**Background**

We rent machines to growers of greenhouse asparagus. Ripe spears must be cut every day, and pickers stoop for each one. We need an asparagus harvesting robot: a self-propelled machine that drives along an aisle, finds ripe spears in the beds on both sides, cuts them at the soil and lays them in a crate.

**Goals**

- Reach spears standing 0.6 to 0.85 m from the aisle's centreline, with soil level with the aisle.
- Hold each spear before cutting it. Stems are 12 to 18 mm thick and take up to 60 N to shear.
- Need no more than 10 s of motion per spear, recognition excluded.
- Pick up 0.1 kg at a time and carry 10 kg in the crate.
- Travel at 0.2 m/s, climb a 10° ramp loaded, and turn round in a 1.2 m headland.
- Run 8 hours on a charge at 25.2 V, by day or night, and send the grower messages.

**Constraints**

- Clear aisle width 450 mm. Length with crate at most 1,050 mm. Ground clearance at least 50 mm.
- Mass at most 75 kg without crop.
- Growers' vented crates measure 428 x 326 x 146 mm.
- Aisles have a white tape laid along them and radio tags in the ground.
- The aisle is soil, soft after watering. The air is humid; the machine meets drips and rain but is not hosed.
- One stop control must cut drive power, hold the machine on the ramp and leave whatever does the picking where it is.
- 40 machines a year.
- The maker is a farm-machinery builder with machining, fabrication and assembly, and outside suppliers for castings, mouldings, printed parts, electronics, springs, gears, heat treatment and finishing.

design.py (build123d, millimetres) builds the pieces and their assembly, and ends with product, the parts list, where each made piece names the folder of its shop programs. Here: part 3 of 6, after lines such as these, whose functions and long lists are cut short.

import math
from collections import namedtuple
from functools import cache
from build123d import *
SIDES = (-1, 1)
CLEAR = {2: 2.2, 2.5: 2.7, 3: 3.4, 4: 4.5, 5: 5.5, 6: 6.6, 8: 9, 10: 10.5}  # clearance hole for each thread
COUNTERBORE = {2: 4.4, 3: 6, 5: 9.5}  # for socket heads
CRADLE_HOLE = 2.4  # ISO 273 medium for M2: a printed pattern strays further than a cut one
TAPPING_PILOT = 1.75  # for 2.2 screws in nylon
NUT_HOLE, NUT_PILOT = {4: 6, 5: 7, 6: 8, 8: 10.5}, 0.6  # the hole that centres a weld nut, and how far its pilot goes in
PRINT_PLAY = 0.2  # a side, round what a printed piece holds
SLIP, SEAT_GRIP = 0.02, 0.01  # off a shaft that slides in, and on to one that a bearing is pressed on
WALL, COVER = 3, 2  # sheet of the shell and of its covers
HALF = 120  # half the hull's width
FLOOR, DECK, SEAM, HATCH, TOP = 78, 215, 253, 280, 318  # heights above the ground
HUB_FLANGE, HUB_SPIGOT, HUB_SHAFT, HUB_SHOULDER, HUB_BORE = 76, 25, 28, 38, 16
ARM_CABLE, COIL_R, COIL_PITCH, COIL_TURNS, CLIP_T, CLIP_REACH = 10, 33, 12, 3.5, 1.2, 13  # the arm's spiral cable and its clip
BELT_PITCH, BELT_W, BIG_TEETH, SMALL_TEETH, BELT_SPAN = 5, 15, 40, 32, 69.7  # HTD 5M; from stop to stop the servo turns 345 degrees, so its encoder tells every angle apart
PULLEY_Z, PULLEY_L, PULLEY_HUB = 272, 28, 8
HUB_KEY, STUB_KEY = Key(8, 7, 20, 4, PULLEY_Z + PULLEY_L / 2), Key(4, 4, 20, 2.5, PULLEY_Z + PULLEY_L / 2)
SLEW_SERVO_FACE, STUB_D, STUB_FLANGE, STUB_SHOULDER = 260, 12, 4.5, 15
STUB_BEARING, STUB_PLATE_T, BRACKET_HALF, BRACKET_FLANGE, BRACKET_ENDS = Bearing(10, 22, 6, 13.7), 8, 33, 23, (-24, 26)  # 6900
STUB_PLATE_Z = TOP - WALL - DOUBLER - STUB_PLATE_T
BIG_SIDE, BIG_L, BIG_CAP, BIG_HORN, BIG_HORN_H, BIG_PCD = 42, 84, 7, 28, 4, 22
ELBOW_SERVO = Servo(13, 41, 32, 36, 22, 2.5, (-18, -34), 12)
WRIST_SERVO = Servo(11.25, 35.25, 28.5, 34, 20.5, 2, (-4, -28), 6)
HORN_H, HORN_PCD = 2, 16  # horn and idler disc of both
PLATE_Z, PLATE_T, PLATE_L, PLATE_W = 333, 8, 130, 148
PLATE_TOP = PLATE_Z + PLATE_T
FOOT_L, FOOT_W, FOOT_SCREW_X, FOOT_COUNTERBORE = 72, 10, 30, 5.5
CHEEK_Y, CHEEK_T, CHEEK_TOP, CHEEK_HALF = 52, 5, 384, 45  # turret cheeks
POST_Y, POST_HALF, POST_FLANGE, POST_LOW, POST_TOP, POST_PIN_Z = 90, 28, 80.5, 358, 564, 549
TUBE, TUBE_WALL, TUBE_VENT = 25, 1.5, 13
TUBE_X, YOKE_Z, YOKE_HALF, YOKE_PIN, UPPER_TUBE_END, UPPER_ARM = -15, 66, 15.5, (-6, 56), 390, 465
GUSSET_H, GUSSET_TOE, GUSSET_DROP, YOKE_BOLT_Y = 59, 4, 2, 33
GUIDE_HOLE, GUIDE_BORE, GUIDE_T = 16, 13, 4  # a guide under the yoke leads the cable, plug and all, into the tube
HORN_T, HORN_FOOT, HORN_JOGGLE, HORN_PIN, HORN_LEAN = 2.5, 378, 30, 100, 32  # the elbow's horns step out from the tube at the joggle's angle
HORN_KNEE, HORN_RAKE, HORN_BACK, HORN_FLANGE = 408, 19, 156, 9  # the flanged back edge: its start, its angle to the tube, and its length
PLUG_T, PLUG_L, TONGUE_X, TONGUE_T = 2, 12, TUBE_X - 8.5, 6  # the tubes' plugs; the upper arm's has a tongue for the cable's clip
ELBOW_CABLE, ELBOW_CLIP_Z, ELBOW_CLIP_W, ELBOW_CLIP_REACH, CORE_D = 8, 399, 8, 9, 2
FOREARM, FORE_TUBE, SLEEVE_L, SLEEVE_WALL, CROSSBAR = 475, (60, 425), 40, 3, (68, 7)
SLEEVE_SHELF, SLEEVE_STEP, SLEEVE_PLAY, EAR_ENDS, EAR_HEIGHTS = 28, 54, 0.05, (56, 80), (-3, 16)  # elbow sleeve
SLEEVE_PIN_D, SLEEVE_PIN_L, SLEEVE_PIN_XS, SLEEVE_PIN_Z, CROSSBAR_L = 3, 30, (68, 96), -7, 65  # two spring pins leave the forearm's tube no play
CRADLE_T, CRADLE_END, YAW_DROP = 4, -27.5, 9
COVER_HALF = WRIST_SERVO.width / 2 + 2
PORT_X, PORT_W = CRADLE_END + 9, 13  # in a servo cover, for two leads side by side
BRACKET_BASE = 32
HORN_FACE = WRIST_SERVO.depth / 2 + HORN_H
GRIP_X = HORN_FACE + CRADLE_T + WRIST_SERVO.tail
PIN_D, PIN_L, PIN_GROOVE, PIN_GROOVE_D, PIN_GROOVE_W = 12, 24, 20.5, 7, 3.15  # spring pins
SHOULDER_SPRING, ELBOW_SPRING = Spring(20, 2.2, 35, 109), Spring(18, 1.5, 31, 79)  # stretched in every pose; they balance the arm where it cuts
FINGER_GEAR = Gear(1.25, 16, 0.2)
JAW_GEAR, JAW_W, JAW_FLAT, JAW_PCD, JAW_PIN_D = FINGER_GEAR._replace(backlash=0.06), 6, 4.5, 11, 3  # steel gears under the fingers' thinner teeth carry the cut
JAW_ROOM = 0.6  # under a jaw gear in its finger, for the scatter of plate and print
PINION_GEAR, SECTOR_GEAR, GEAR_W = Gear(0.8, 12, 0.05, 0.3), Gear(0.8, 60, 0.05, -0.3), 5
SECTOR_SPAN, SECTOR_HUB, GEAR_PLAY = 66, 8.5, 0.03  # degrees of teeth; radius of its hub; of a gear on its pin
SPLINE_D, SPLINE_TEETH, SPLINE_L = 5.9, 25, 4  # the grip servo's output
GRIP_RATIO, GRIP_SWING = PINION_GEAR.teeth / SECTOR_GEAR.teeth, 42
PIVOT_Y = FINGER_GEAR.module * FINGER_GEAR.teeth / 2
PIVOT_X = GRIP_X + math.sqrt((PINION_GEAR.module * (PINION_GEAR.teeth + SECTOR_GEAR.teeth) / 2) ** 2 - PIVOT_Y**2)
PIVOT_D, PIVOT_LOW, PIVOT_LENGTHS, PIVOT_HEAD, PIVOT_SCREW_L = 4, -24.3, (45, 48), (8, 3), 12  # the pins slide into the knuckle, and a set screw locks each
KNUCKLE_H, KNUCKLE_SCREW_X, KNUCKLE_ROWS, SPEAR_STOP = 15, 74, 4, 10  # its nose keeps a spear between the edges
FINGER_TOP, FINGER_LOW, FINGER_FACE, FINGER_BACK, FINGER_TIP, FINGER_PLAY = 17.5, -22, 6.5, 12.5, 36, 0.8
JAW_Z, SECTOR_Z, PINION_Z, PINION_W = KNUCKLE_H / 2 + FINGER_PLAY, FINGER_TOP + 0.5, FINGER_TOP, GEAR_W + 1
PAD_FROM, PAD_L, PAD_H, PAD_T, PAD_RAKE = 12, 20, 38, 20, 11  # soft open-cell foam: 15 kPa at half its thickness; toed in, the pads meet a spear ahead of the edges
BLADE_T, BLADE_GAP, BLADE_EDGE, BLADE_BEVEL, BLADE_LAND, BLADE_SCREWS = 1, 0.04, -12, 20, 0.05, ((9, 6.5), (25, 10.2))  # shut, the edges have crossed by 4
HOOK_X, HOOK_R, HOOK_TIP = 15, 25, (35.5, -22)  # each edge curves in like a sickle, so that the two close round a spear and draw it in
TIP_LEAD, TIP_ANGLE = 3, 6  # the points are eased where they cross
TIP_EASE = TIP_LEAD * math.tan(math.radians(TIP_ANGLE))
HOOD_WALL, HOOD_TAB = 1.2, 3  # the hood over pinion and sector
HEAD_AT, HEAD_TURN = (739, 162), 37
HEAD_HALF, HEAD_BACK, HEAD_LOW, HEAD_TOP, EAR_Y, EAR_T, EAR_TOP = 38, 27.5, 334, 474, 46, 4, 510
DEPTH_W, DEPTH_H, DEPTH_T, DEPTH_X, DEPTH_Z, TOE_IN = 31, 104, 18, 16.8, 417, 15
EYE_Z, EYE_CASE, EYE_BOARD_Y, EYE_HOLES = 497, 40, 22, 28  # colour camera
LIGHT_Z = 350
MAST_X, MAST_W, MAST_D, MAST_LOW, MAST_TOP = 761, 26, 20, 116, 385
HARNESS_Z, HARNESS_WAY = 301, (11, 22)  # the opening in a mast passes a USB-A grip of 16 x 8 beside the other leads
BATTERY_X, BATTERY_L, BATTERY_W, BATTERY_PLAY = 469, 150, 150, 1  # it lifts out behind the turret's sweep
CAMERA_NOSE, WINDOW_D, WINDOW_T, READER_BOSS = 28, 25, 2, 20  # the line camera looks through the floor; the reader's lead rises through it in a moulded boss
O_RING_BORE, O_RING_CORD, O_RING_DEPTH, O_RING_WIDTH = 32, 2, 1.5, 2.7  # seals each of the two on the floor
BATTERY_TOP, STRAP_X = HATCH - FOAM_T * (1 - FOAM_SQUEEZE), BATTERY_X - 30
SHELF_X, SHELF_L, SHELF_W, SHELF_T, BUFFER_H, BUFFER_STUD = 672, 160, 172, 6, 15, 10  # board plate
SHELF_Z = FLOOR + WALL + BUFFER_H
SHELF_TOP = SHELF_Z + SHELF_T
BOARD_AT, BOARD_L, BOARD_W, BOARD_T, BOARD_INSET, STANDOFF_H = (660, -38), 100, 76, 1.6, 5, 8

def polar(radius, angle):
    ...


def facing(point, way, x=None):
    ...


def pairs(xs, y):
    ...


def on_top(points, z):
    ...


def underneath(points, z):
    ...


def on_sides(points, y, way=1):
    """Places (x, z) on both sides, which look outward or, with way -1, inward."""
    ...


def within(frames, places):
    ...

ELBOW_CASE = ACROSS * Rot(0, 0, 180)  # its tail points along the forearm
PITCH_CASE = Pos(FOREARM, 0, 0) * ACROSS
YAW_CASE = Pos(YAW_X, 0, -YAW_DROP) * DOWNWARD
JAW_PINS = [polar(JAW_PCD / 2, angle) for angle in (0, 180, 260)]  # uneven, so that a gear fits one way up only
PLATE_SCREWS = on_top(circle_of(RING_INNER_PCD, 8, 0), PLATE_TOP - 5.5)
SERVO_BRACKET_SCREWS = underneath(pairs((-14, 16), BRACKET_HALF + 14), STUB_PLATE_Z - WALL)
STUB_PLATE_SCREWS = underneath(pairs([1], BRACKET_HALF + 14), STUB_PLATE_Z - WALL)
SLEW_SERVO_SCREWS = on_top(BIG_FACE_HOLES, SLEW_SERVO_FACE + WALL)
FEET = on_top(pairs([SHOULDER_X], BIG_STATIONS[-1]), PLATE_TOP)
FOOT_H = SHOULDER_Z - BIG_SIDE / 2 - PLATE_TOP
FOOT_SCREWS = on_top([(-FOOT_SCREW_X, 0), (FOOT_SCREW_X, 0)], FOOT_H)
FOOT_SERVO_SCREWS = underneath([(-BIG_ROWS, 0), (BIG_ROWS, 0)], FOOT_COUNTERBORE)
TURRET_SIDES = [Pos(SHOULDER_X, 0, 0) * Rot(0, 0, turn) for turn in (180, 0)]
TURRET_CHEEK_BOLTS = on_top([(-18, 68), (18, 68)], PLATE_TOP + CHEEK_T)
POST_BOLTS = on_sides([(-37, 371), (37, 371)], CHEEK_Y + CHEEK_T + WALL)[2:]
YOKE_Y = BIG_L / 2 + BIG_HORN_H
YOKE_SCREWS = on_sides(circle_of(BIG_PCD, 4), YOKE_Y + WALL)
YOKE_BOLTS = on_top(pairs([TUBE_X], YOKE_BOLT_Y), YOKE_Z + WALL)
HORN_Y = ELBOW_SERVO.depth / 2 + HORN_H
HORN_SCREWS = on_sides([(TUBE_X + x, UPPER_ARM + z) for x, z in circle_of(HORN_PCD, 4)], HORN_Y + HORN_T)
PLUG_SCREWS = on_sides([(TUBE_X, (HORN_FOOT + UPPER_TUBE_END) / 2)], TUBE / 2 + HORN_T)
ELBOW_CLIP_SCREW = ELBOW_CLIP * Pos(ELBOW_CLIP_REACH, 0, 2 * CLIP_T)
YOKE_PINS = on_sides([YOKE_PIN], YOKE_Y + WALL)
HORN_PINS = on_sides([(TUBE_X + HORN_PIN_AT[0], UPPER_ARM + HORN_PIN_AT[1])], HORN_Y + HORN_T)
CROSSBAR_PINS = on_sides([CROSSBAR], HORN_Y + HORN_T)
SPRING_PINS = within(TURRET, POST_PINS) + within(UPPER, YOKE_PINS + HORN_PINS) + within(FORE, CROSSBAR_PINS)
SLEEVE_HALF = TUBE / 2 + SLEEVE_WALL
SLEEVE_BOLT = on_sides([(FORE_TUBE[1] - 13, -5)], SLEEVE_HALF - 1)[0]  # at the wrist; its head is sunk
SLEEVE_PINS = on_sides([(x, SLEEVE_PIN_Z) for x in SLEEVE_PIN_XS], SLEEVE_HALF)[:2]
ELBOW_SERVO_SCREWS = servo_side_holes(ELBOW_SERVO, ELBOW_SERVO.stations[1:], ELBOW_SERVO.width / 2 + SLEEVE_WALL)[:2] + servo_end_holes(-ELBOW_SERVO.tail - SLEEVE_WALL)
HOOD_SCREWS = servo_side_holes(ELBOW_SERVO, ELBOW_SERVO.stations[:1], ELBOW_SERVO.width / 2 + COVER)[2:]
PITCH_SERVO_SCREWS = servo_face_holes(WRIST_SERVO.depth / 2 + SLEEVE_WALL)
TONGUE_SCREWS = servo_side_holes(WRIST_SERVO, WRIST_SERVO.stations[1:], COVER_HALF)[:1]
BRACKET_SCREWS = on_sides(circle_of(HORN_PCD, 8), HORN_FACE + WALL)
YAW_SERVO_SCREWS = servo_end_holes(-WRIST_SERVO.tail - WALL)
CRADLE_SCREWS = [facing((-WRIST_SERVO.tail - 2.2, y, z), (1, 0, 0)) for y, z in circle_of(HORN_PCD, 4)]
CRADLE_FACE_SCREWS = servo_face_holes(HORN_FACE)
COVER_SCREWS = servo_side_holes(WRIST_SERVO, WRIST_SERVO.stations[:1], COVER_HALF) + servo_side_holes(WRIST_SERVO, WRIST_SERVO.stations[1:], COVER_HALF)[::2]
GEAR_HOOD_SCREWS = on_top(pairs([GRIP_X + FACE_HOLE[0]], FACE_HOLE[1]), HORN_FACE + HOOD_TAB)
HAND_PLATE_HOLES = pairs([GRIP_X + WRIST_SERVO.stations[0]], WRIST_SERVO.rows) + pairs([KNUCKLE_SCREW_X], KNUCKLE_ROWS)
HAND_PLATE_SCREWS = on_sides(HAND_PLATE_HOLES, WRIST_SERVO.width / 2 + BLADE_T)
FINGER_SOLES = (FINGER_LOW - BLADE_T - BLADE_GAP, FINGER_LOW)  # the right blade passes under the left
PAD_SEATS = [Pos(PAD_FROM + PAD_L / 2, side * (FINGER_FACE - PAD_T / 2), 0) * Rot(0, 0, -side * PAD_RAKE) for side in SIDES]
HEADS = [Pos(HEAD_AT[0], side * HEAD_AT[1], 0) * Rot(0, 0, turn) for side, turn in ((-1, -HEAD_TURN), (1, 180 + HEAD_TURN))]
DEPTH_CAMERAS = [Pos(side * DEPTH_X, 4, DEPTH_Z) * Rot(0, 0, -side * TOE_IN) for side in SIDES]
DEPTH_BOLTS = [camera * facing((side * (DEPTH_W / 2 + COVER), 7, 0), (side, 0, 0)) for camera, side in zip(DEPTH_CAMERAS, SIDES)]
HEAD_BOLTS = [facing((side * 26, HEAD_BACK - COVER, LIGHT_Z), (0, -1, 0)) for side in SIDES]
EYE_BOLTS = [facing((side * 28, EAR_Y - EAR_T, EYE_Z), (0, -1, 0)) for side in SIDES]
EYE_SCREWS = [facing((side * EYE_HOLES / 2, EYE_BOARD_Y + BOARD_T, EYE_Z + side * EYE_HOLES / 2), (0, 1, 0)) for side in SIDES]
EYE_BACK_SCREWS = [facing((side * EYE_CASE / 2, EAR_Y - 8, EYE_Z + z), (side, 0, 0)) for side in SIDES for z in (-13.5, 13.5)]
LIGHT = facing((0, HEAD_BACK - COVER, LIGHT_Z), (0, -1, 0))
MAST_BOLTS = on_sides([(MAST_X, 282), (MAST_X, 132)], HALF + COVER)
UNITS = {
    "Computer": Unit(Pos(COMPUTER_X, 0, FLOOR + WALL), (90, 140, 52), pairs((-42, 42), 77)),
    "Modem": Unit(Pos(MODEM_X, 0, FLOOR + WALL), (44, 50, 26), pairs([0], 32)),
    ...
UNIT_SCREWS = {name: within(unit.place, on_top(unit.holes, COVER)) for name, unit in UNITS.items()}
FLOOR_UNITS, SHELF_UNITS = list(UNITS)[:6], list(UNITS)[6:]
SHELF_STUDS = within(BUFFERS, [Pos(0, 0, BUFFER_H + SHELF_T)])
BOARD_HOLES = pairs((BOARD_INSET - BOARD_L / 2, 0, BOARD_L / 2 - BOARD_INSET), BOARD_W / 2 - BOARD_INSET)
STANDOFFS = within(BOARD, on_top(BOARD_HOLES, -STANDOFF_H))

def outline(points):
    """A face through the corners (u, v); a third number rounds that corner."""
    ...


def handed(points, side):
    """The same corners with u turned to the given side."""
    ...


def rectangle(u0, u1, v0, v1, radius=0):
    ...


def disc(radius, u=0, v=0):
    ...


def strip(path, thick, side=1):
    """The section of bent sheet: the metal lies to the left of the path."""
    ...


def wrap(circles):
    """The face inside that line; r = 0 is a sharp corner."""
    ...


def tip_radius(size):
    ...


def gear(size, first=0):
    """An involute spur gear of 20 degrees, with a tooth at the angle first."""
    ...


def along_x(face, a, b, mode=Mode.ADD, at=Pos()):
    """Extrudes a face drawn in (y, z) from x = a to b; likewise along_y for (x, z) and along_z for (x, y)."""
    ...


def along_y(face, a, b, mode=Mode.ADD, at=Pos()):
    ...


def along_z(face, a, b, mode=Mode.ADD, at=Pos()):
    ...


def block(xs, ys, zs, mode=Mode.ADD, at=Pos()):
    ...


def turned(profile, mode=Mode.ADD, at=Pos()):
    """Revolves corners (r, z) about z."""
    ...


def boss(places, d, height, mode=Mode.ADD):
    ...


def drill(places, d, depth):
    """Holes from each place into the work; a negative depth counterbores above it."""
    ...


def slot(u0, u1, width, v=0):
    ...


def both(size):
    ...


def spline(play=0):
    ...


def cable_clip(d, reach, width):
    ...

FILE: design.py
def make_elbow_clip():
    return cable_clip(ELBOW_CABLE, ELBOW_CLIP_REACH, ELBOW_CLIP_W)


def set_screw_place(radius):
    return facing((0, radius, PULLEY_Z + PULLEY_HUB / 2), (0, 1, 0))


Pulley = namedtuple("Pulley", "teeth flange hub bore key keyway")
BIG_PULLEY, SMALL_PULLEY = Pulley(BIG_TEETH, 70, 42, HUB_SHAFT, HUB_KEY.width, 3.3), Pulley(SMALL_TEETH, 56, 28, STUB_D, STUB_KEY.width, 1.8)


def pulley(size):
    tip, low, high = size.teeth * BELT_PITCH / math.tau - 0.57, PULLEY_Z + PULLEY_HUB, PULLEY_Z + PULLEY_L
    bore, hub, flange = size.bore / 2, size.hub / 2, size.flange / 2
    groove = outline([(tip + 0.3, -1.7), (tip + 0.3, 1.7), (tip - 2.2, 1.5, 1.4), (tip - 2.2, -1.5, 1.4)])
    with BuildPart() as wheel:
        turned([(bore, PULLEY_Z), (hub, PULLEY_Z), (hub, low), (flange, low), (flange, low + 1.5), (tip, low + 1.5), (tip, high - 1.5), (flange, high - 1.5), (flange, high), (bore, high)])
        extrude([Pos(0, 0, low + 1.5) * Rot(0, 0, k * 360 / size.teeth) * groove for k in range(size.teeth)], amount=high - low - 3, dir=(0, 0, 1), mode=Mode.SUBTRACT)
        block((0, bore + size.keyway), both(size.key / 2 + 0.02), (PULLEY_Z, high), Mode.SUBTRACT)
        drill([set_screw_place(hub)], 4, hub)
    return wheel.part


def make_big_pulley():
    return pulley(BIG_PULLEY)


def make_small_pulley():
    return pulley(SMALL_PULLEY)


def make_slew_belt():  # drawn without its teeth
    middle = PULLEY_Z + (PULLEY_HUB + PULLEY_L) / 2
    with BuildPart() as belt:
        for grow, mode in ((1.2, Mode.ADD), (-0.55, Mode.SUBTRACT)):
            along_z(wrap([(0, 0, BIG_TEETH * BELT_PITCH / math.tau + grow), (BELT_SPAN, 0, SMALL_TEETH * BELT_PITCH / math.tau + grow)]), middle - BELT_W / 2, middle + BELT_W / 2, mode)
    return belt.part


def make_servo_bracket():
    top, seat = STUB_PLATE_Z, SLEW_SERVO_FACE + WALL
    half = [(BRACKET_HALF + BRACKET_FLANGE, top), (BRACKET_HALF, top), (BRACKET_HALF, seat)]
    with BuildPart() as bracket:
        along_x(strip(half + handed(half, -1)[::-1], WALL), *BRACKET_ENDS)
        drill(STUB_PLATE_SCREWS, CLEAR[4], WALL)
        drill([Pos(0, 0, seat)], BIG_HORN + 2, WALL)
        drill(SLEW_SERVO_SCREWS, CLEAR[3], WALL)
        for screw in SERVO_BRACKET_SCREWS:  # slots, to tighten the belt
            x, y, _ = screw.position
            along_z(slot(x - 4.5, x + 4.5, CLEAR[5], y), top - WALL, top, Mode.SUBTRACT)
    return bracket.part


# ---------------------------------------------------------------- turret
def turret_blank():
    with BuildPart() as blank:
        along_z(rectangle(*both(PLATE_L / 2), *both(PLATE_W / 2), 6), PLATE_Z, PLATE_TOP)
        drill([Pos(0, 0, PLATE_TOP)], HUB_SPIGOT - 2, PLATE_T)
    return blank.part


def make_turret_plate():
    with BuildPart() as plate:
        add(turret_blank())
        drill([Pos(0, 0, PLATE_TOP)], HUB_SPIGOT, PLATE_T)
        drill(PLATE_SCREWS, CLEAR[5], PLATE_T)
        drill(PLATE_SCREWS, COUNTERBORE[5], -PLATE_T)
        drill(within(FEET, FOOT_SCREWS), 4, FOOT_H + PLATE_T)
        drill(within(TURRET_SIDES, TURRET_CHEEK_BOLTS), 5, CHEEK_T + PLATE_T)
    return plate.part


def make_servo_foot():
    with BuildPart() as foot:
        along_z(rectangle(*both(FOOT_L / 2), *both(FOOT_W / 2), 2), 0, FOOT_H)
        drill(FOOT_SCREWS, CLEAR[4], FOOT_H)
        drill(FOOT_SERVO_SCREWS, CLEAR[3], FOOT_H)
        drill(FOOT_SERVO_SCREWS, COUNTERBORE[3], -FOOT_H)
    return foot.part


def make_turret_cheek():
    with BuildPart() as cheek:
        along_x(strip([(CHEEK_Y, CHEEK_TOP), (CHEEK_Y, PLATE_TOP), (PLATE_W / 2, PLATE_TOP)], CHEEK_T), *both(CHEEK_HALF))
        along_y(outline([(-CHEEK_HALF, PLATE_TOP), (CHEEK_HALF, PLATE_TOP), (CHEEK_HALF, CHEEK_TOP, 4), (-CHEEK_HALF, CHEEK_TOP, 4)]), 0, PLATE_W, Mode.INTERSECT)
        drill(TURRET_CHEEK_BOLTS, CLEAR[5], CHEEK_T)
        drill(POST_BOLTS, 5, WALL + CHEEK_T)
    return cheek.part


def make_spring_post():
    root, leg = CHEEK_Y + CHEEK_T, POST_HALF - WALL
    with BuildPart() as post:
        along_z(strip([(-CHEEK_HALF, root), (-leg, root), (-leg, POST_Y), (leg, POST_Y), (leg, root), (CHEEK_HALF, root)], WALL), POST_LOW, POST_TOP)
        along_x(outline([(root, CHEEK_TOP), (POST_FLANGE, CHEEK_TOP, 14), (POST_FLANGE, POST_TOP), (root, POST_TOP)]), *both(CHEEK_HALF), Mode.SUBTRACT)  # clears the spring
        drill(POST_BOLTS, CLEAR[5], WALL)
        drill([facing((side * POST_HALF, root + 14, POST_LOW + z), (side, 0, 0)) for side in SIDES for z in (7, 12, 17)], 2, WALL)  # for lacing the leads
        drill(on_sides([(0, POST_PIN_Z)], POST_Y + WALL), CLEAR[4], WALL)
    return post.part


def make_spring_pin():
    r, neck, low, high = PIN_D / 2, PIN_GROOVE_D / 2, PIN_GROOVE - PIN_GROOVE_W / 2, PIN_GROOVE + PIN_GROOVE_W / 2
    with BuildPart() as pin:
        turned([(0, 0), (r - 0.3, 0), (r, 0.3), (r, low), (neck, low), (neck, high), (r, high), (r, PIN_L - 0.5), (r - 0.5, PIN_L), (0, PIN_L)])
        drill(underneath([(0, 0)], 0), 4, 13)
    return pin.part


def hooked(first, second, spring):
    """The place and fitted length of a spring whose hooks lie in the grooves of two pins."""
    a, b = [(pin * Pos(0, 0, PIN_GROOVE)).position for pin in (first, second)]
    way, reach = (b - a).normalized(), (PIN_GROOVE_D + spring.wire) / 2
    return facing(a - way * reach, way, way.cross(Plane(first).z_dir)), (b - a).length + 2 * reach


SHOULDER_SPRINGS = [hooked(SPRING_PINS[k], SPRING_PINS[k + 2], SHOULDER_SPRING) for k in (0, 1)]
ELBOW_SPRINGS = [hooked(SPRING_PINS[k], SPRING_PINS[k + 2], ELBOW_SPRING) for k in (4, 5)]


def coil(spring, length):
    """The room that a spring takes between the insides of its hooks."""
    with BuildPart() as tube:
        boss([Pos()], spring.outer, length)
        drill([Pos()], spring.outer - 2 * spring.wire, -length)
    return tube.part


def make_shoulder_spring():
    return coil(SHOULDER_SPRING, SHOULDER_SPRINGS[0][1])


def make_elbow_spring():
    return coil(ELBOW_SPRING, ELBOW_SPRINGS[0][1])


# ---------------------------------------------------------------- upper arm and forearm
def make_yoke():
    outer, top, back, front = YOKE_Y + WALL, YOKE_Z + WALL, TUBE_X - YOKE_HALF, TUBE_X + YOKE_HALF
    knee = YOKE_Z - 2 * WALL
    with BuildPart() as yoke:
        along_x(strip([(outer, -20), (outer, top), (-outer, top), (-outer, -20)], WALL), -40, 20)
        along_y(wrap([(0, 0, 16), (front, knee, 0), (front, top, 0), (back, top, 0), (back, 34, 0)]), -outer, outer, Mode.INTERSECT)
        drill([Pos(TUBE_X, 0, top)], GUIDE_HOLE, WALL)  # cable way
        drill(YOKE_BOLTS, CLEAR[5], WALL)
        drill(on_sides([(0, 0)], outer), 10, WALL)
        drill(YOKE_SCREWS, CLEAR[3], WALL)
        drill(YOKE_PINS, CLEAR[4], WALL)
    return yoke.part


def make_cable_guide():
    low, high, r, bore = YOKE_Z - GUIDE_T, YOKE_Z + 2 * WALL, GUIDE_HOLE / 2 - PRINT_PLAY, GUIDE_BORE / 2
    with BuildPart() as guide:
        along_z(rectangle(TUBE_X - 11, TUBE_X + 11, *both(YOKE_BOLT_Y + 7), 6), low, YOKE_Z)
        turned([(0, YOKE_Z), (r, YOKE_Z), (r, high - 0.4), (r - 0.4, high), (0, high)], at=Pos(TUBE_X, 0, 0))
        turned([(0, low), (bore + 2, low), (bore, low + 2), (bore, high), (0, high)], Mode.SUBTRACT, Pos(TUBE_X, 0, 0))
        drill(YOKE_BOLTS, CLEAR[5], WALL + GUIDE_T)
    return guide.part


def make_yoke_gusset():
    leg, bend = YOKE_Y + WALL - TUBE / 2, 2 * WALL
    corners = [(0, 0), (leg - bend, 0), (leg - bend, -GUSSET_DROP), (leg, -GUSSET_DROP), (leg, GUSSET_TOE - GUSSET_DROP, 2), (3, GUSSET_H, 1), (0, GUSSET_H)]
    with BuildPart() as gusset:
        along_y(outline(corners), *both(WALL / 2))
        along_y(disc(bend, leg - bend, -bend), *both(WALL / 2), Mode.SUBTRACT)  # the toe is welded round the yoke's bend and stands on its leg
    return gusset.part


def tube_section(u=0):
    return rectangle(u - TUBE / 2, u + TUBE / 2, *both(TUBE / 2)) - rectangle(u - TUBE / 2 + TUBE_WALL, u + TUBE / 2 - TUBE_WALL, *both(TUBE / 2 - TUBE_WALL))


UPPER_TUBE_VENT = facing((TUBE_X + TUBE / 2, 0, YOKE_Z + 14), (1, 0, 0))


def make_upper_arm_tube():
    with BuildPart() as tube:
        along_z(tube_section(TUBE_X), YOKE_Z + WALL, UPPER_TUBE_END)
        drill([UPPER_TUBE_VENT], TUBE_VENT, TUBE_WALL)
        drill(PLUG_SCREWS, 2.4, HORN_T + TUBE_WALL)
    return tube.part


def tube_plug(length):
    """It lies on a tube's end at z = 0, and reaches so far down into it."""
    outer, inner = TUBE / 2 - PRINT_PLAY, TUBE / 2 - TUBE_WALL - PRINT_PLAY
    with BuildPart() as plug:
        along_z(rectangle(*both(inner), *both(inner), 1), -length, 0)
        chamfer(plug.faces().sort_by(Axis.Z)[0].edges(), 0.5)
        along_z(rectangle(*both(outer), *both(outer), 1), 0, PLUG_T)
    return plug.part


def make_upper_arm_plug():
    top = ELBOW_CLIP_Z + ELBOW_CLIP_W / 2 + 1
    with BuildPart() as plug:
        add(Pos(TUBE_X, 0, UPPER_TUBE_END) * tube_plug(PLUG_L))
        along_x(outline([(-6, UPPER_TUBE_END), (TUBE / 2 - PRINT_PLAY, UPPER_TUBE_END), (TUBE / 2 - PRINT_PLAY, top, 2), (-6, top, 2)]), TONGUE_X - TONGUE_T, TONGUE_X)
        along_z(slot(TONGUE_X, TONGUE_X + 15, ELBOW_CABLE + 1), UPPER_TUBE_END - PLUG_L, UPPER_TUBE_END + PLUG_T, Mode.SUBTRACT)  # passes the cable and its flat plugs
        drill(PLUG_SCREWS, TAPPING_PILOT, TUBE / 2 + HORN_T)
        drill([ELBOW_CLIP_SCREW], 2.3, 2 * CLIP_T + TONGUE_T)
    return plug.part


def make_forearm_plug():  # keeps the cable off the tube's edge
    r, length = GUIDE_BORE / 2, 4
    with BuildPart() as plug:
        add(tube_plug(length))
        turned([(0, -length), (r, -length), (r, PLUG_T - 1.5), (r + 1.5, PLUG_T), (0, PLUG_T)], Mode.SUBTRACT)
    return plug.part

def make_left_horn():
    back, front, outer = TUBE_X - TUBE / 2, TUBE_X + TUBE / 2, HORN_Y + HORN_T
    step = UPPER_TUBE_END + (HORN_Y - TUBE / 2) / math.tan(math.radians(HORN_JOGGLE))
    spine = Pos(back, 0, HORN_KNEE) * Rot(0, -HORN_RAKE, 0)
    tip, pin = (spine * Pos(0, 0, HORN_BACK)).position, HORN_PINS[1].position
    side = [(back, HORN_FOOT, 0), (front, HORN_FOOT, 0), (front, HORN_KNEE, 0), (TUBE_X, UPPER_ARM, SLEEVE_HALF), (pin.X, pin.Z, 8), (tip.X, tip.Z, 0), (back, HORN_KNEE, 0)]
    with BuildPart() as horn:
        along_x(strip([(HORN_Y, UPPER_ARM + HORN_BACK), (HORN_Y, step), (TUBE / 2, UPPER_TUBE_END), (TUBE / 2, HORN_FOOT)], HORN_T), *both(HORN_BACK))
        along_y(wrap(side), 0, outer, Mode.INTERSECT)
        along_z(strip([(1, outer), (-2 * HORN_T, outer), (-2 * HORN_T, outer - HORN_FLANGE)], HORN_T), 12, HORN_BACK, at=spine)
        drill(on_sides([(TUBE_X, UPPER_ARM)], outer), 8, HORN_T)
        drill(HORN_SCREWS, CLEAR[2.5], HORN_T)
        drill(HORN_PINS, 4, HORN_T)  # for a clinched stud
        drill(PLUG_SCREWS, 2.8, HORN_T)
    return horn.part


def make_right_horn():
    with BuildPart() as horn:
        add(mirror(make_left_horn(), Plane.XZ, mode=Mode.PRIVATE))
    return horn.part


def make_forearm_tube():
    with BuildPart() as tube:
        along_x(tube_section(), *FORE_TUBE)
        drill(CROSSBAR_PINS, CLEAR[4], HORN_Y)
        drill(SLEEVE_PINS, SLEEVE_PIN_D, 2 * SLEEVE_HALF)
        drill([SLEEVE_BOLT], CLEAR[3], 2 * SLEEVE_HALF)
    return tube.part


def sleeve_plans():
    """The elbow sleeve's outlines under and at its ears, and its trough, which is wide behind the servo's screws."""
    wide, ear, seat = ELBOW_SERVO.depth / 2, HORN_Y + HORN_T, TUBE / 2 + SLEEVE_PLAY
    wall, start, end, (near, far) = ELBOW_SERVO.tail + SLEEVE_WALL, FORE_TUBE[0], FORE_TUBE[0] + SLEEVE_L, EAR_ENDS
    edges = ([(SLEEVE_SHELF, wide), (start - 2, wide, 2), (start + 4, SLEEVE_HALF, 6), (end, SLEEVE_HALF)],
             [(SLEEVE_SHELF, wide), (near - 6, wide, 6), (near, ear, 2), (far, ear, 2), (far + 2, SLEEVE_HALF, 6), (end, SLEEVE_HALF)],
             [(wall, seat + 2, 5.5), (start - 5, seat + 2, 5.5), (start, seat, 2), (end + 14, seat)])
    return [outline(sided(edge, -1) + edge[::-1]) for edge in edges]


def make_elbow_sleeve():
    body, ears, trough = sleeve_plans()
    seat, (ear_low, ear_top), end = -ELBOW_SERVO.width / 2, EAR_HEIGHTS, FORE_TUBE[0] + SLEEVE_L
    with BuildPart() as sleeve:
        along_z(body, seat - SLEEVE_WALL, ear_low)
        along_z(ears, ear_low, ear_top)
        for xs in ((SLEEVE_SHELF, EAR_ENDS[0]), (EAR_ENDS[1], end)):  # only the ears stand over the tube
            block(xs, both(TUBE), (TUBE / 2, ear_top), Mode.SUBTRACT)
        block((SLEEVE_SHELF, ELBOW_SERVO.tail), both(TUBE), (seat, ear_top), Mode.SUBTRACT)  # seats the servo's tail
        block((SLEEVE_STEP, end), both(TUBE), (seat - SLEEVE_WALL, -SLEEVE_HALF), Mode.SUBTRACT)
        along_z(trough, -TUBE / 2, ear_top, Mode.SUBTRACT)
        drill(CROSSBAR_PINS, CLEAR[4], HORN_Y)
        drill(SLEEVE_PINS, SLEEVE_PIN_D, 2 * SLEEVE_HALF)
        drill(within(ELBOW_CASE, ELBOW_SERVO_SCREWS), CLEAR[2.5], SLEEVE_WALL)
    return sleeve.part


def make_elbow_hood():
    top, wide = ELBOW_SERVO.width / 2, ELBOW_SERVO.depth / 2 - 1
    with BuildPart() as hood:  # over the servo's plugs
        along_z(rectangle(-10, 24, -wide, wide, 2), top, top + COVER)
        along_z(rectangle(-10, 14, -wide, wide, 2), top, top + 11)
        along_z(rectangle(-8, 12, 2 - wide, wide - 2, 1), top, top + 9, Mode.SUBTRACT)
        for y, width, xs in ((0, 14, (-10, -7)), (-3, 6.5, (11, 24))):  # open below, so it goes on over the plugged-in leads
            along_x(rectangle(y - width / 2, y + width / 2, top - 9, top + 9, 3), *xs, Mode.SUBTRACT)
        along_x(rectangle(-11, 11, top + 10, top + 15, 1) - rectangle(-8, 8, top + 11, top + 13), -10, -5)  # a cable tie through this bridge holds the cores
        along_z(rectangle(0, 13, 6, wide - 2, 1), top + 10, top + 14)  # saddle for a cable tie
        block((0, 13), (9, 12), (top + 11, top + 12.5), Mode.SUBTRACT)
        drill([facing((14, 11, top + 6), (1, 0, 0))], 2, COVER)  # drain
        drill(within(ELBOW_CASE, HOOD_SCREWS), CLEAR[2.5], COVER)
    return hood.part


def make_wrist_sleeve():
    tail, wide, high = FOREARM - WRIST_SERVO.tail, WRIST_SERVO.depth / 2, WRIST_SERVO.width / 2 + 2
    start, end, out = FORE_TUBE[1] - SLEEVE_L - 10, FORE_TUBE[1], wide + SLEEVE_WALL
    with BuildPart() as sleeve:
        along_x(rectangle(*both(SLEEVE_HALF), *both(SLEEVE_HALF), 1), start, end + 1)
        along_z(outline([(end - 4, -SLEEVE_HALF + 1), (end + 4, -out), (tail + 9, -out), (tail + 9, out), (end + 4, out), (end - 4, SLEEVE_HALF - 1)]), -high, high)
        block((tail, FOREARM), both(wide + 0.1), both(high), Mode.SUBTRACT)  # two cheeks hold the servo
        along_z(rectangle(tail - 2, tail + 22, -wide, 0, 1), WRIST_SERVO.width / 2 + 0.1, high)  # and a tongue
        block((start, end), both(TUBE / 2 + PRINT_PLAY), both(TUBE / 2 + PRINT_PLAY), Mode.SUBTRACT)
        drill([SLEEVE_BOLT], CLEAR[3], 2 * SLEEVE_HALF)
        drill([SLEEVE_BOLT], COUNTERBORE[3] + 2 * PRINT_PLAY, -1)
        block((end, tail - 2), both(10), both(10), Mode.SUBTRACT)  # cable way
        drill([facing((end + 6.5, 0, -high), (0, 0, -1))], 13.5, high)  # passes a servo plug
        drill(within(PITCH_CASE, PITCH_SERVO_SCREWS + TONGUE_SCREWS), CLEAR[2.5], SLEEVE_WALL)
    return sleeve.part


# ---------------------------------------------------------------- wrist and hand
def make_wrist_bracket():
    outer, low, high = HORN_FACE + WALL, -YAW_DROP - 12, -YAW_DROP + 17
    with BuildPart() as bracket:
        along_z(strip([(-15, -outer), (BRACKET_BASE, -outer), (BRACKET_BASE, outer), (-15, outer)], WALL), low, 12)
        along_y(wrap([(0, 0, 11), (BRACKET_BASE - 8, low, 0), (BRACKET_BASE, low, 0), (BRACKET_BASE, high, 0), (BRACKET_BASE - 8, high, 0)]), -outer, outer, Mode.INTERSECT)
        drill(on_sides([(0, 0)], outer), 8, WALL)
        drill(BRACKET_SCREWS, CLEAR[2], WALL)
        drill(within(YAW_CASE, YAW_SERVO_SCREWS), CLEAR[2.5], WALL)
    return bracket.part


def make_cradle():
    tail, wide = -WRIST_SERVO.tail, WRIST_SERVO.width / 2
    with BuildPart() as cradle:  # sits on one servo's horn and holds the next by its tail
        along_x(rectangle(-wide, wide, *both(HORN_FACE), 1), tail - CRADLE_T, CRADLE_END)
        block((tail, CRADLE_END), both(wide), both(WRIST_SERVO.depth / 2 + 0.1), Mode.SUBTRACT)
        drill([facing((tail, 0, 0), (1, 0, 0))], 8, CRADLE_T)
        drill(CRADLE_SCREWS, CRADLE_HOLE, CRADLE_T)
        drill(CRADLE_SCREWS, COUNTERBORE[2], -CRADLE_T)
        drill(CRADLE_FACE_SCREWS, CLEAR[2.5], HORN_H)
    return cradle.part


def make_servo_cover():
    back, nose, face, (station, last) = CRADLE_END + 0.5, WRIST_SERVO.nose, -WRIST_SERVO.depth / 2, WRIST_SERVO.stations
    inner = WRIST_SERVO.width / 2 + 0.1
    skirt = [(back, face - 4.5), (nose + 2, face - 4.5, 2), (nose + 2, -2), (station + 5, -2, 1), (station + 5, 10, 2), (station - 13, 10, 2), (station - 13, -2, 1), (last - 4, -2, 1), (last - 4, -12, 1), (back, -12)]
    with BuildPart() as cover:
        along_y(outline(skirt), *both(COVER_HALF))
        along_y(rectangle(station - 12, station - 4, -6, 8, 2), *both(COVER_HALF + 3))  # a saddle for a cable tie on each side
        for hand in SIDES:
            block((station - 12, station - 4), (hand * COVER_HALF, hand * (COVER_HALF + 1.5)), (-0.5, 2.5), Mode.SUBTRACT)
        block((last - 4, nose + 0.1), both(inner), (face, 20), Mode.SUBTRACT)
        block((nose, nose + 3), both(inner), (face + 2, 20), Mode.SUBTRACT)
        along_z(rectangle(back, 2, -11, 11, 2), face - 8, face - 4)  # hood over the plugs
        drill([Pos(0, 0, face)], WRIST_SERVO.horn + 1, 3)
        block((back + 2, -8), both(9), (face - 6.5, face), Mode.SUBTRACT)
        block((PORT_X - PORT_W / 2, PORT_X + PORT_W / 2), both(COVER_HALF), (face - 6.5, face), Mode.SUBTRACT)  # a port on each side
        drill(COVER_SCREWS, CLEAR[2.5], SLEEVE_WALL)
    return cover.part


def make_pinion():
    with BuildPart() as pinion:
        along_z(gear(PINION_GEAR), PINION_Z, PINION_Z + PINION_W)
        along_z(spline(0.01), PINION_Z, PINION_Z + SPLINE_L, Mode.SUBTRACT)
        drill([Pos(0, 0, PINION_Z)], CLEAR[2.5], -PINION_W)
    return pinion.part


def fan(radius, start, end):
    return disc(radius) & outline([(0, 0), *[polar(2 * radius, angle) for angle in (start, (start + end) / 2, end)]])


def sector_blank():
    """It lies on top of the left finger, clear of the soil."""
    tip, ends = tip_radius(SECTOR_GEAR), (180 - SECTOR_SPAN / 2, 180 + SECTOR_SPAN / 2)
    with BuildPart() as blank:
        along_z(wrap([(0, 0, SECTOR_HUB), *[(*polar(tip - 3 * SECTOR_GEAR.module, angle), 0) for angle in ends]]), SECTOR_Z, SECTOR_Z + GEAR_W)
        along_z(fan(tip, *ends), SECTOR_Z, SECTOR_Z + GEAR_W)
    return blank.part


def jaw_gear_blank():
    with BuildPart() as blank:  # its flat lies against the finger
        along_z(disc(tip_radius(JAW_GEAR)) & rectangle(-20, 20, -20, JAW_FLAT), JAW_Z, JAW_Z + JAW_W)
    return blank.part


def pinned_gear(blank, teeth, low, width):
    with BuildPart() as wheel:
        add(blank)
        along_z(teeth, low, low + width, Mode.INTERSECT)
        drill([Pos(0, 0, low)], PIVOT_D + GEAR_PLAY, -width)
        drill(on_top(JAW_PINS, low), JAW_PIN_D, -width)
    return wheel.part


def make_sector():
    return pinned_gear(sector_blank(), gear(SECTOR_GEAR), SECTOR_Z, GEAR_W)


def make_jaw_gear():  # a quarter pitch off its flat, it meshes with its twin
    return pinned_gear(jaw_gear_blank(), gear(JAW_GEAR, 90 / JAW_GEAR.teeth), JAW_Z, JAW_W)


def make_slotted_pin(d, length):  # a spring pin, drawn without its slot
    return make_ring(0.6 * d, d, -length, 0)


def make_headed_pin():
    r, length, (head, high) = (PIVOT_D - SLIP) / 2, PIVOT_LENGTHS[1], PIVOT_HEAD
    with BuildPart() as pin:
        turned([(0, 0), (r - 0.3, 0), (r, 0.3), (r, length), (head / 2, length), (head / 2, length + high), (0, length + high)])
    return pin.part


def make_gear_hood():
    pivot, pinion, room = Pos(PIVOT_X, PIVOT_Y, 0), Pos(GRIP_X, 0, 0), tip_radius(SECTOR_GEAR) + 0.7
    drum, roof, tab = WRIST_SERVO.horn / 2 + 0.5, PINION_Z + PINION_W + 0.5, GRIP_X + CRADLE_END
    with BuildPart() as hood:
        along_z(fan(room + HOOD_WALL, 175 - SECTOR_SPAN / 2, 183 + SECTOR_SPAN / 2 + GRIP_SWING), SECTOR_Z, roof + HOOD_WALL, at=pivot)  # over the sector's swing
        along_z(disc(drum + HOOD_WALL), WRIST_SERVO.depth / 2, roof + HOOD_WALL, at=pinion)  # stands on the servo
        along_z(disc(4.5), roof, roof + 2 + HOOD_WALL, at=pinion)
        along_z(rectangle(tab - 8.5, tab, *both(WRIST_SERVO.width / 2), 2), HORN_FACE, HORN_FACE + HOOD_TAB)  # shares the cradle's screws
        block((tab, GRIP_X), both(7), (HORN_FACE, HORN_FACE + HOOD_TAB))
        for place, radius, top in ((pivot, room, roof), (pivot, room / 2, roof + HOOD_WALL), (pinion, drum, roof), (pinion, 3.3, roof + 2)):
            along_z(disc(radius), 0, top, Mode.SUBTRACT, place)
        drill(GEAR_HOOD_SCREWS, CLEAR[2.5], HOOD_TAB)
    return hood.part


def knuckle_back_holes():
    return [facing((GRIP_X + WRIST_SERVO.nose, side * PIVOT_Y, 0), (-1, 0, 0)) for side in SIDES]


def make_knuckle():
    half = WRIST_SERVO.width / 2
    edge = [(PIVOT_X + SPEAR_STOP - 2, 3, 2), (PIVOT_X, PIVOT_Y, half - PIVOT_Y), (GRIP_X + WRIST_SERVO.nose, half, 0)]
    with BuildPart() as knuckle:
        along_z(wrap(sided(edge, -1)[::-1] + edge), *both(KNUCKLE_H / 2))
        drill(on_top(pairs([PIVOT_X], PIVOT_Y), KNUCKLE_H / 2), PIVOT_D, KNUCKLE_H)
        drill(knuckle_back_holes(), 3, PIVOT_X - GRIP_X - WRIST_SERVO.nose)
        drill(on_sides(HAND_PLATE_HOLES[2:], half), 2.5, 8)
    return knuckle.part


def make_hand_plate():
    half, back, step, end = WRIST_SERVO.width / 2, HAND_PLATE_HOLES[0][0] - 5, GRIP_X + WRIST_SERVO.nose + 1.5, KNUCKLE_SCREW_X + 4.5
    edge = [(back, WRIST_SERVO.depth / 2 - 1, 1.5), (step, WRIST_SERVO.depth / 2 - 1, 1.5), (step, KNUCKLE_H / 2, 1), (end, KNUCKLE_H / 2, 1.5)]  # it narrows between the fingers' lugs
    with BuildPart() as plate:
        along_y(outline(edge + sided(edge, -1)[::-1]), half, half + BLADE_T)
        drill(HAND_PLATE_SCREWS, CLEAR[2.5], BLADE_T)
    return plate.part


def sided(points, side):
    """The same corners with v turned to the given side."""
    return [(p[0], side * p[1], *p[2:]) for p in points]


def finger(side):
    """side 1 is the left finger, which the sector drives. The pivot is z, and the finger points along x."""
    sole, jaw_top, back, heel = FINGER_SOLES[side > 0], JAW_Z + JAW_W, FINGER_BACK, PAD_FROM - 0.3
    shell = [(-2, back), (-2, 9.6), (4, 3.4), (7, -1), (heel, -1), (heel + 3, -1), (FINGER_TIP - 6, -2), (FINGER_TIP, -2, 1), (FINGER_TIP, back, 8)]
    turn = Rot(0, 0, 0 if side > 0 else 180)  # as its jaw gear lies
    toothed = rectangle(-20, 20, -20, JAW_FLAT + 0.1)

    def lug(radius):
        face = wrap([(0, 0, radius), (heel, -1, 0), (heel, back, 0), (-2, back, 0)])
        return face if side > 0 else face.mirror(Plane.XZ)

    with BuildPart() as part:
        along_z(outline(sided(shell, side)), sole, FINGER_TOP)
        block(both(PAD_L / 2 + 0.3), both(PAD_T / 2), (sole, FINGER_TOP), Mode.SUBTRACT, PAD_SEATS[side > 0])
        along_y(rectangle(2, 17.5, -14, 9, 3), side * (back - 1), side * (back + 1.5))  # raised panel
        along_y(rectangle(2, 20, -17.5, 13, 1) - rectangle(1, 19, -16.5, 12), side * (back - 0.8), side * back, Mode.SUBTRACT)  # the seam round it
        along_z(lug(7.5), sole, -JAW_Z)
        along_z(lug(8.4), JAW_Z, FINGER_TOP)
        along_z(disc(tip_radius(JAW_GEAR) + 0.3) & toothed, JAW_Z - JAW_ROOM, jaw_top, Mode.SUBTRACT, turn)  # room for the jaw gear
        block((0, PAD_FROM + PAD_L / 2), both(JAW_FLAT + 0.1), (JAW_Z - JAW_ROOM, jaw_top), Mode.SUBTRACT)  # open to the pad's pocket
        along_z(gear(FINGER_GEAR, 90 / FINGER_GEAR.teeth) & toothed, jaw_top, FINGER_TOP, at=turn)
        if side > 0:
            along_z(disc(SECTOR_HUB - 0.5), FINGER_TOP, SECTOR_Z)  # the sector's seat
        else:
            block((FINGER_TIP - 8, FINGER_TIP), both(4), (sole, FINGER_LOW + 0.5), Mode.SUBTRACT)  # the left blade's point passes here
        drill([Pos(0, 0, SECTOR_Z)], PIVOT_D + 0.25, SECTOR_Z - sole)
        drill(within(turn, on_top(JAW_PINS, SECTOR_Z)), JAW_PIN_D, SECTOR_Z - jaw_top)
        drill(underneath(sided(BLADE_SCREWS, side), sole), TAPPING_PILOT, 8)
    return part.part


def make_right_finger():
    return finger(-1)


def make_left_finger():
    return finger(1)


def make_pad():
    with BuildPart() as pad:
        block(both(PAD_L / 2), both(PAD_T / 2), (FINGER_LOW + 1, FINGER_LOW + 1 + PAD_H))
    return pad.part


def blade_blank(side):
    """The round heels lie on each other at every opening, as in scissors."""
    tip, reach = HOOK_TIP
    plan = wrap([(0, 0, -BLADE_EDGE), (HOOK_X, BLADE_EDGE, 0), (HOOK_X, reach, 0), (tip, reach, 0), (tip - 7.5, FINGER_BACK - 7.5, 7.5), (8, FINGER_BACK - 7.5, 7.5)]) - disc(HOOK_R, HOOK_X, BLADE_EDGE - HOOK_R)
    with BuildPart() as blank:
        along_z(plan if side > 0 else plan.mirror(Plane.XZ), -BLADE_T, 0)
        drill([Pos()], PIVOT_D + 0.2, BLADE_T)
        drill(on_top(sided(BLADE_SCREWS, side), 0), 2.4, BLADE_T)
    return blank.part


def blade(side):
    """Each blade is flat on the side where the other passes, and bevelled on the far one."""
    run = (BLADE_T - BLADE_LAND) / math.tan(math.radians(BLADE_BEVEL))
    flat, ground = (-BLADE_T, 0) if side > 0 else (0, -BLADE_T)
    with BuildPart() as knife:
        add(blade_blank(side))
        along_x(outline(handed([(BLADE_EDGE, flat + BLADE_LAND * side), (BLADE_EDGE + run, ground), (BLADE_EDGE, ground)], side)), -FINGER_TIP, HOOK_X, Mode.SUBTRACT)
        turned([(HOOK_R, flat + BLADE_LAND * side), (HOOK_R + run, ground), (HOOK_R, ground)], Mode.SUBTRACT, Pos(HOOK_X, side * (BLADE_EDGE - HOOK_R), 0))
        along_x(outline(handed([(HOOK_TIP[1] + TIP_LEAD, flat), (HOOK_TIP[1], flat), (HOOK_TIP[1], flat + TIP_EASE * side)], side)), HOOK_X, FINGER_TIP, Mode.SUBTRACT)
    return knife.part


def make_right_blade():
    return blade(-1)


def make_left_blade():
    return blade(1)


# ---------------------------------------------------------------- sensor heads
def make_right_mast():
    back, front, root = MAST_X - MAST_W / 2, MAST_X + MAST_W / 2, -HALF
    low, high = [bolt.position.Z for bolt in MAST_BOLTS[1::-1]]
    plate = HEADS[0] * Pos(0, HEAD_BACK + WALL, 0)

    def reach(x):  # where a flange meets the back of the head plate
        return plate.position.Y - (x - plate.position.X) * math.tan(math.radians(HEAD_TURN))

    with BuildPart() as mast:
        along_z(strip([(front, reach(front - COVER)), (front, root), (back, root), (back, reach(back))], COVER), MAST_LOW, MAST_TOP)
        along_x(outline([(root - MAST_D, MAST_LOW), (root - MAST_D, HEAD_LOW - 16), (root - 40, HEAD_LOW + 4), (root - 40, MAST_LOW)]), MAST_X, front, Mode.SUBTRACT)
        along_y(rectangle(MAST_X - CLEAR[5] / 2, MAST_X + CLEAR[5] / 2, low - 8, high + 4, CLEAR[5] / 2), root - COVER, root, Mode.SUBTRACT)  # one slot takes both bolts
        along_y(Pos(MAST_X, HARNESS_Z) * rectangle(*both(HARNESS_WAY[0] / 2), *both(HARNESS_WAY[1] / 2), 2), root - COVER, root, Mode.SUBTRACT)
    return mast.part


def make_left_mast():
    with BuildPart() as mast:
        add(mirror(make_right_mast(), Plane.XZ, mode=Mode.PRIVATE))
    return mast.part


def make_head_plate():
    with BuildPart() as plate:
        along_y(rectangle(*both(HEAD_HALF - 2), HEAD_LOW, MAST_TOP, 5), HEAD_BACK, HEAD_BACK + WALL)
        drill(HEAD_BOLTS, NUT_HOLE[5], COVER + WALL)
        for hand in SIDES:
            along_y(rectangle(hand * 21, hand * 26, LIGHT_Z + 12, MAST_TOP - 6, 1), HEAD_BACK, HEAD_BACK + WALL, Mode.SUBTRACT)  # slots for cable ties
        drill([LIGHT], 22, COVER + WALL)
    return plate.part


def make_head_housing():
    camera = DEPTH_CAMERAS[1]
    front = (camera * Pos(DEPTH_W / 2 + COVER, 1, 0)).position
    knee = front.X + (HEAD_BACK - front.Y) * math.tan(math.radians(TOE_IN))
    wing = [(front.X, front.Y), (knee, HEAD_BACK)]
    neck = HEAD_HALF - 4
    with BuildPart() as housing:
        along_z(strip(wing + handed(wing, -1)[::-1], COVER), HEAD_LOW, HEAD_TOP - 5)  # its sides toe the cameras in
        along_x(strip([(HEAD_BACK, HEAD_TOP - 8), (HEAD_BACK, HEAD_TOP - COVER), (EAR_Y + COVER, HEAD_TOP - COVER), (EAR_Y + COVER, EAR_TOP)], COVER), -neck, neck)
        along_y(rectangle(-HEAD_HALF, HEAD_HALF, HEAD_TOP + 7, EAR_TOP + 1, 6), EAR_Y, EAR_Y + COVER)
        along_y(rectangle(-13, 13, EYE_Z - 9, EAR_TOP + 9, 3), EAR_Y, EAR_Y + COVER, Mode.SUBTRACT)  # cable ways
        along_y(rectangle(-22, 22, 402, 424, 5), HEAD_BACK - COVER, HEAD_BACK, Mode.SUBTRACT)
        for place, side in zip(DEPTH_CAMERAS, SIDES):
            for z in (-54, 37):  # slots for cable ties
                along_x(rectangle(15, 18, z - 4, z + 4, 1), side * DEPTH_W / 2, side * (DEPTH_W / 2 + COVER + 1), Mode.SUBTRACT, place)
        drill(HEAD_BOLTS + DEPTH_BOLTS, CLEAR[5], COVER)
        drill(EYE_BOLTS, CLEAR[5], EAR_T + COVER)
        drill([LIGHT], 8.2, COVER)
    return housing.part


def depth_lenses():
    return [facing((0, 0, z), (0, -1, 0)) for z in (-13, 32)]


def depth_camera_holes():
    return [facing((side * DEPTH_W / 2, 7, 0), (side, 0, 0)) for side in SIDES]


def make_depth_camera():
    with BuildPart() as camera:
        along_y(rectangle(*both(DEPTH_W / 2), *both(DEPTH_H / 2), 4), 0, DEPTH_T)
        drill(depth_lenses(), 14, 3)
        drill(depth_camera_holes(), 5, 9)
    return camera.part


def make_depth_lenses():
    with BuildPart() as lenses:
        for place in depth_lenses():
            turned([(0, -3), (7, -3), (7, -0.3), (5.5, -0.3), (4, -1.8), (0, -1.2)], at=place)
    return lenses.part


def make_camera_case():
    half, front = EYE_CASE / 2, 4
    lens = facing((0, front, EYE_Z), (0, -1, 0))
    with BuildPart() as case:
        along_y(rectangle(-half, half, EYE_Z - half, EYE_Z + half, 4), front, EAR_Y)
        fillet(case.edges().group_by(Axis.Y)[0], 1.5)
        along_y(rectangle(-36, 36, EYE_Z - 9, EYE_Z + 9, 5), EAR_Y - EAR_T, EAR_Y)  # ears
        along_y(rectangle(2.5 - half, half - 2.5, EYE_Z - half + 2.5, EYE_Z + half - 2.5, 1), front + 2.5, EAR_Y, Mode.SUBTRACT)
        boss([screw * Pos(0, 0, -BOARD_T) for screw in EYE_SCREWS], 8, front + 2 - EYE_BOARD_Y)
        drill(EYE_SCREWS, TAPPING_PILOT, 9)
        drill([lens], 16 + 2 * PRINT_PLAY, 3)
        drill(EYE_BOLTS, CLEAR[5], EAR_T)
        drill(EYE_BACK_SCREWS, 2.4, 2.5)
    return case.part


def make_camera_back():
    half = EYE_CASE / 2 - 2.5 - 0.1
    with BuildPart() as back:
        along_y(rectangle(-half, half, EYE_Z - half, EYE_Z + half, 1), EAR_Y - 12, EAR_Y)
        block(both(half - 6), (EAR_Y - 12, EAR_Y - COVER), (EYE_Z - half, EYE_Z + half), Mode.SUBTRACT)
        along_y(rectangle(-11, 11, EYE_Z - 8, EYE_Z + 7, 1), EAR_Y, EAR_Y + 6)  # cable clamp
        along_y(rectangle(-4.5, 4.5, EYE_Z - 2, EYE_Z + 2, 1), EAR_Y - COVER, EAR_Y + 6, Mode.SUBTRACT)
        drill(EYE_BACK_SCREWS, TAPPING_PILOT, 8)
    return back.part


def make_colour_camera():
    with BuildPart() as camera:
        block(both(16.5), (EYE_BOARD_Y, EYE_BOARD_Y + BOARD_T), (EYE_Z - 16.5, EYE_Z + 16.5))
        turned([(0, 0), (8, 0), (8, 17), (6, 17), (5, 15.5), (0, 16.3)], at=facing((0, EYE_BOARD_Y, EYE_Z), (0, -1, 0)))
        drill(EYE_SCREWS, 2.4, BOARD_T)
    return camera.part


# ---------------------------------------------------------------- electrics
BATTERY_SOCKET = (BATTERY_X + 40, 0)


def make_battery():
    with BuildPart() as battery:
        along_z(rectangle(BATTERY_X - BATTERY_L / 2, BATTERY_X + BATTERY_L / 2, *both(BATTERY_W / 2), 6), FLOOR + WALL + COVER, BATTERY_TOP)
        x, y = BATTERY_SOCKET
        along_z(rectangle(x - 18, x + 18, y - 24, y + 24, 3), BATTERY_TOP, HATCH + 18)  # keyed socket for power, charge and thermistor
        along_x(strip([(-50, BATTERY_TOP), (-50, HATCH + 20), (50, HATCH + 20), (50, BATTERY_TOP)], 7), BATTERY_X - 8, BATTERY_X + 8)  # handle
    return battery.part


def boxed(name, fins=0):
    """A bought unit: its box on a foot flange."""
    (long, wide, high), holes = UNITS[name].size, UNITS[name].holes
    x, y = max(long / 2, *[h[0] + 6 for h in holes]), max(wide / 2, *[h[1] + 6 for h in holes])
    with BuildPart() as unit:
        along_z(rectangle(-x, x, -y, y, 2), 0, COVER)
        along_z(rectangle(*both(long / 2), *both(wide / 2), 2), 0, high)
        if fins:
            with Locations((0, 0, high)):
                with GridLocations(long / (fins + 1), 0, fins, 1):
                    Box(long / (fins + 1) - 2, wide, 12, mode=Mode.SUBTRACT)
        drill(on_top(holes, COVER), CLEAR[4], COVER)
    return unit.part


def make_computer():
    return boxed("Computer", 11)


def make_modem():
    return boxed("Modem")


def make_track_driver():
    return boxed("Track driver", 8)


def sealed_unit(name, spigot, length):
    """A unit whose spigot goes through the floor, inside a groove for an O-ring."""
    r = O_RING_BORE / 2
    with BuildPart() as unit:
        add(boxed(name))
        boss([Pos()], spigot, -length)
        turned([(r, 0), (r + O_RING_WIDTH, 0), (r + O_RING_WIDTH, O_RING_DEPTH), (r, O_RING_DEPTH)], Mode.SUBTRACT)
    return unit.part


def make_line_camera():  # its nose ends flush with the floor
    with BuildPart() as camera:
        add(sealed_unit("Line camera", CAMERA_NOSE, WALL))
        drill(underneath([(0, 0)], -WALL), WINDOW_D, WINDOW_T)
    return camera.part


def make_camera_window():  # over lens and ring light
    return make_ring(0, WINDOW_D, -WALL, WINDOW_T - WALL)


def make_o_ring():
    with BuildPart() as ring:
        Torus((O_RING_BORE + O_RING_CORD) / 2, O_RING_CORD / 2)
    return ring.part


def make_tag_reader():
    return sealed_unit("Tag reader", READER_BOSS, 2 * WALL)


def make_converter():
    return boxed("Converter", 8)


def make_contactor():
    return boxed("Contactor")


def make_fuse_holder():
    return boxed("Fuse holder")


def make_fuse_block():
    return boxed("Fuse block")


def make_board_plate():
    with BuildPart() as plate:
        along_z(rectangle(SHELF_X - SHELF_L / 2, SHELF_X + SHELF_L / 2, *both(SHELF_W / 2), 5), SHELF_Z, SHELF_TOP)
        drill(SHELF_STUDS, CLEAR[4], SHELF_T)
        drill([place for name in SHELF_UNITS for place in UNIT_SCREWS[name]], 4, COVER + SHELF_T)
        drill(STANDOFFS, 3, SHELF_T)
    return plate.part


def make_control_board():
    with BuildPart() as board:
        block(both(BOARD_L / 2), both(BOARD_W / 2), (0, BOARD_T))
        drill(on_top(BOARD_HOLES, BOARD_T), 3.2, BOARD_T)
    return board.part


def make_buffer():
    with BuildPart() as buffer:
        boss([Pos(0, 0, -BUFFER_STUD)], 4, BUFFER_H + 2 * BUFFER_STUD)
        boss([Pos()], 15, BUFFER_H)
    return buffer.part
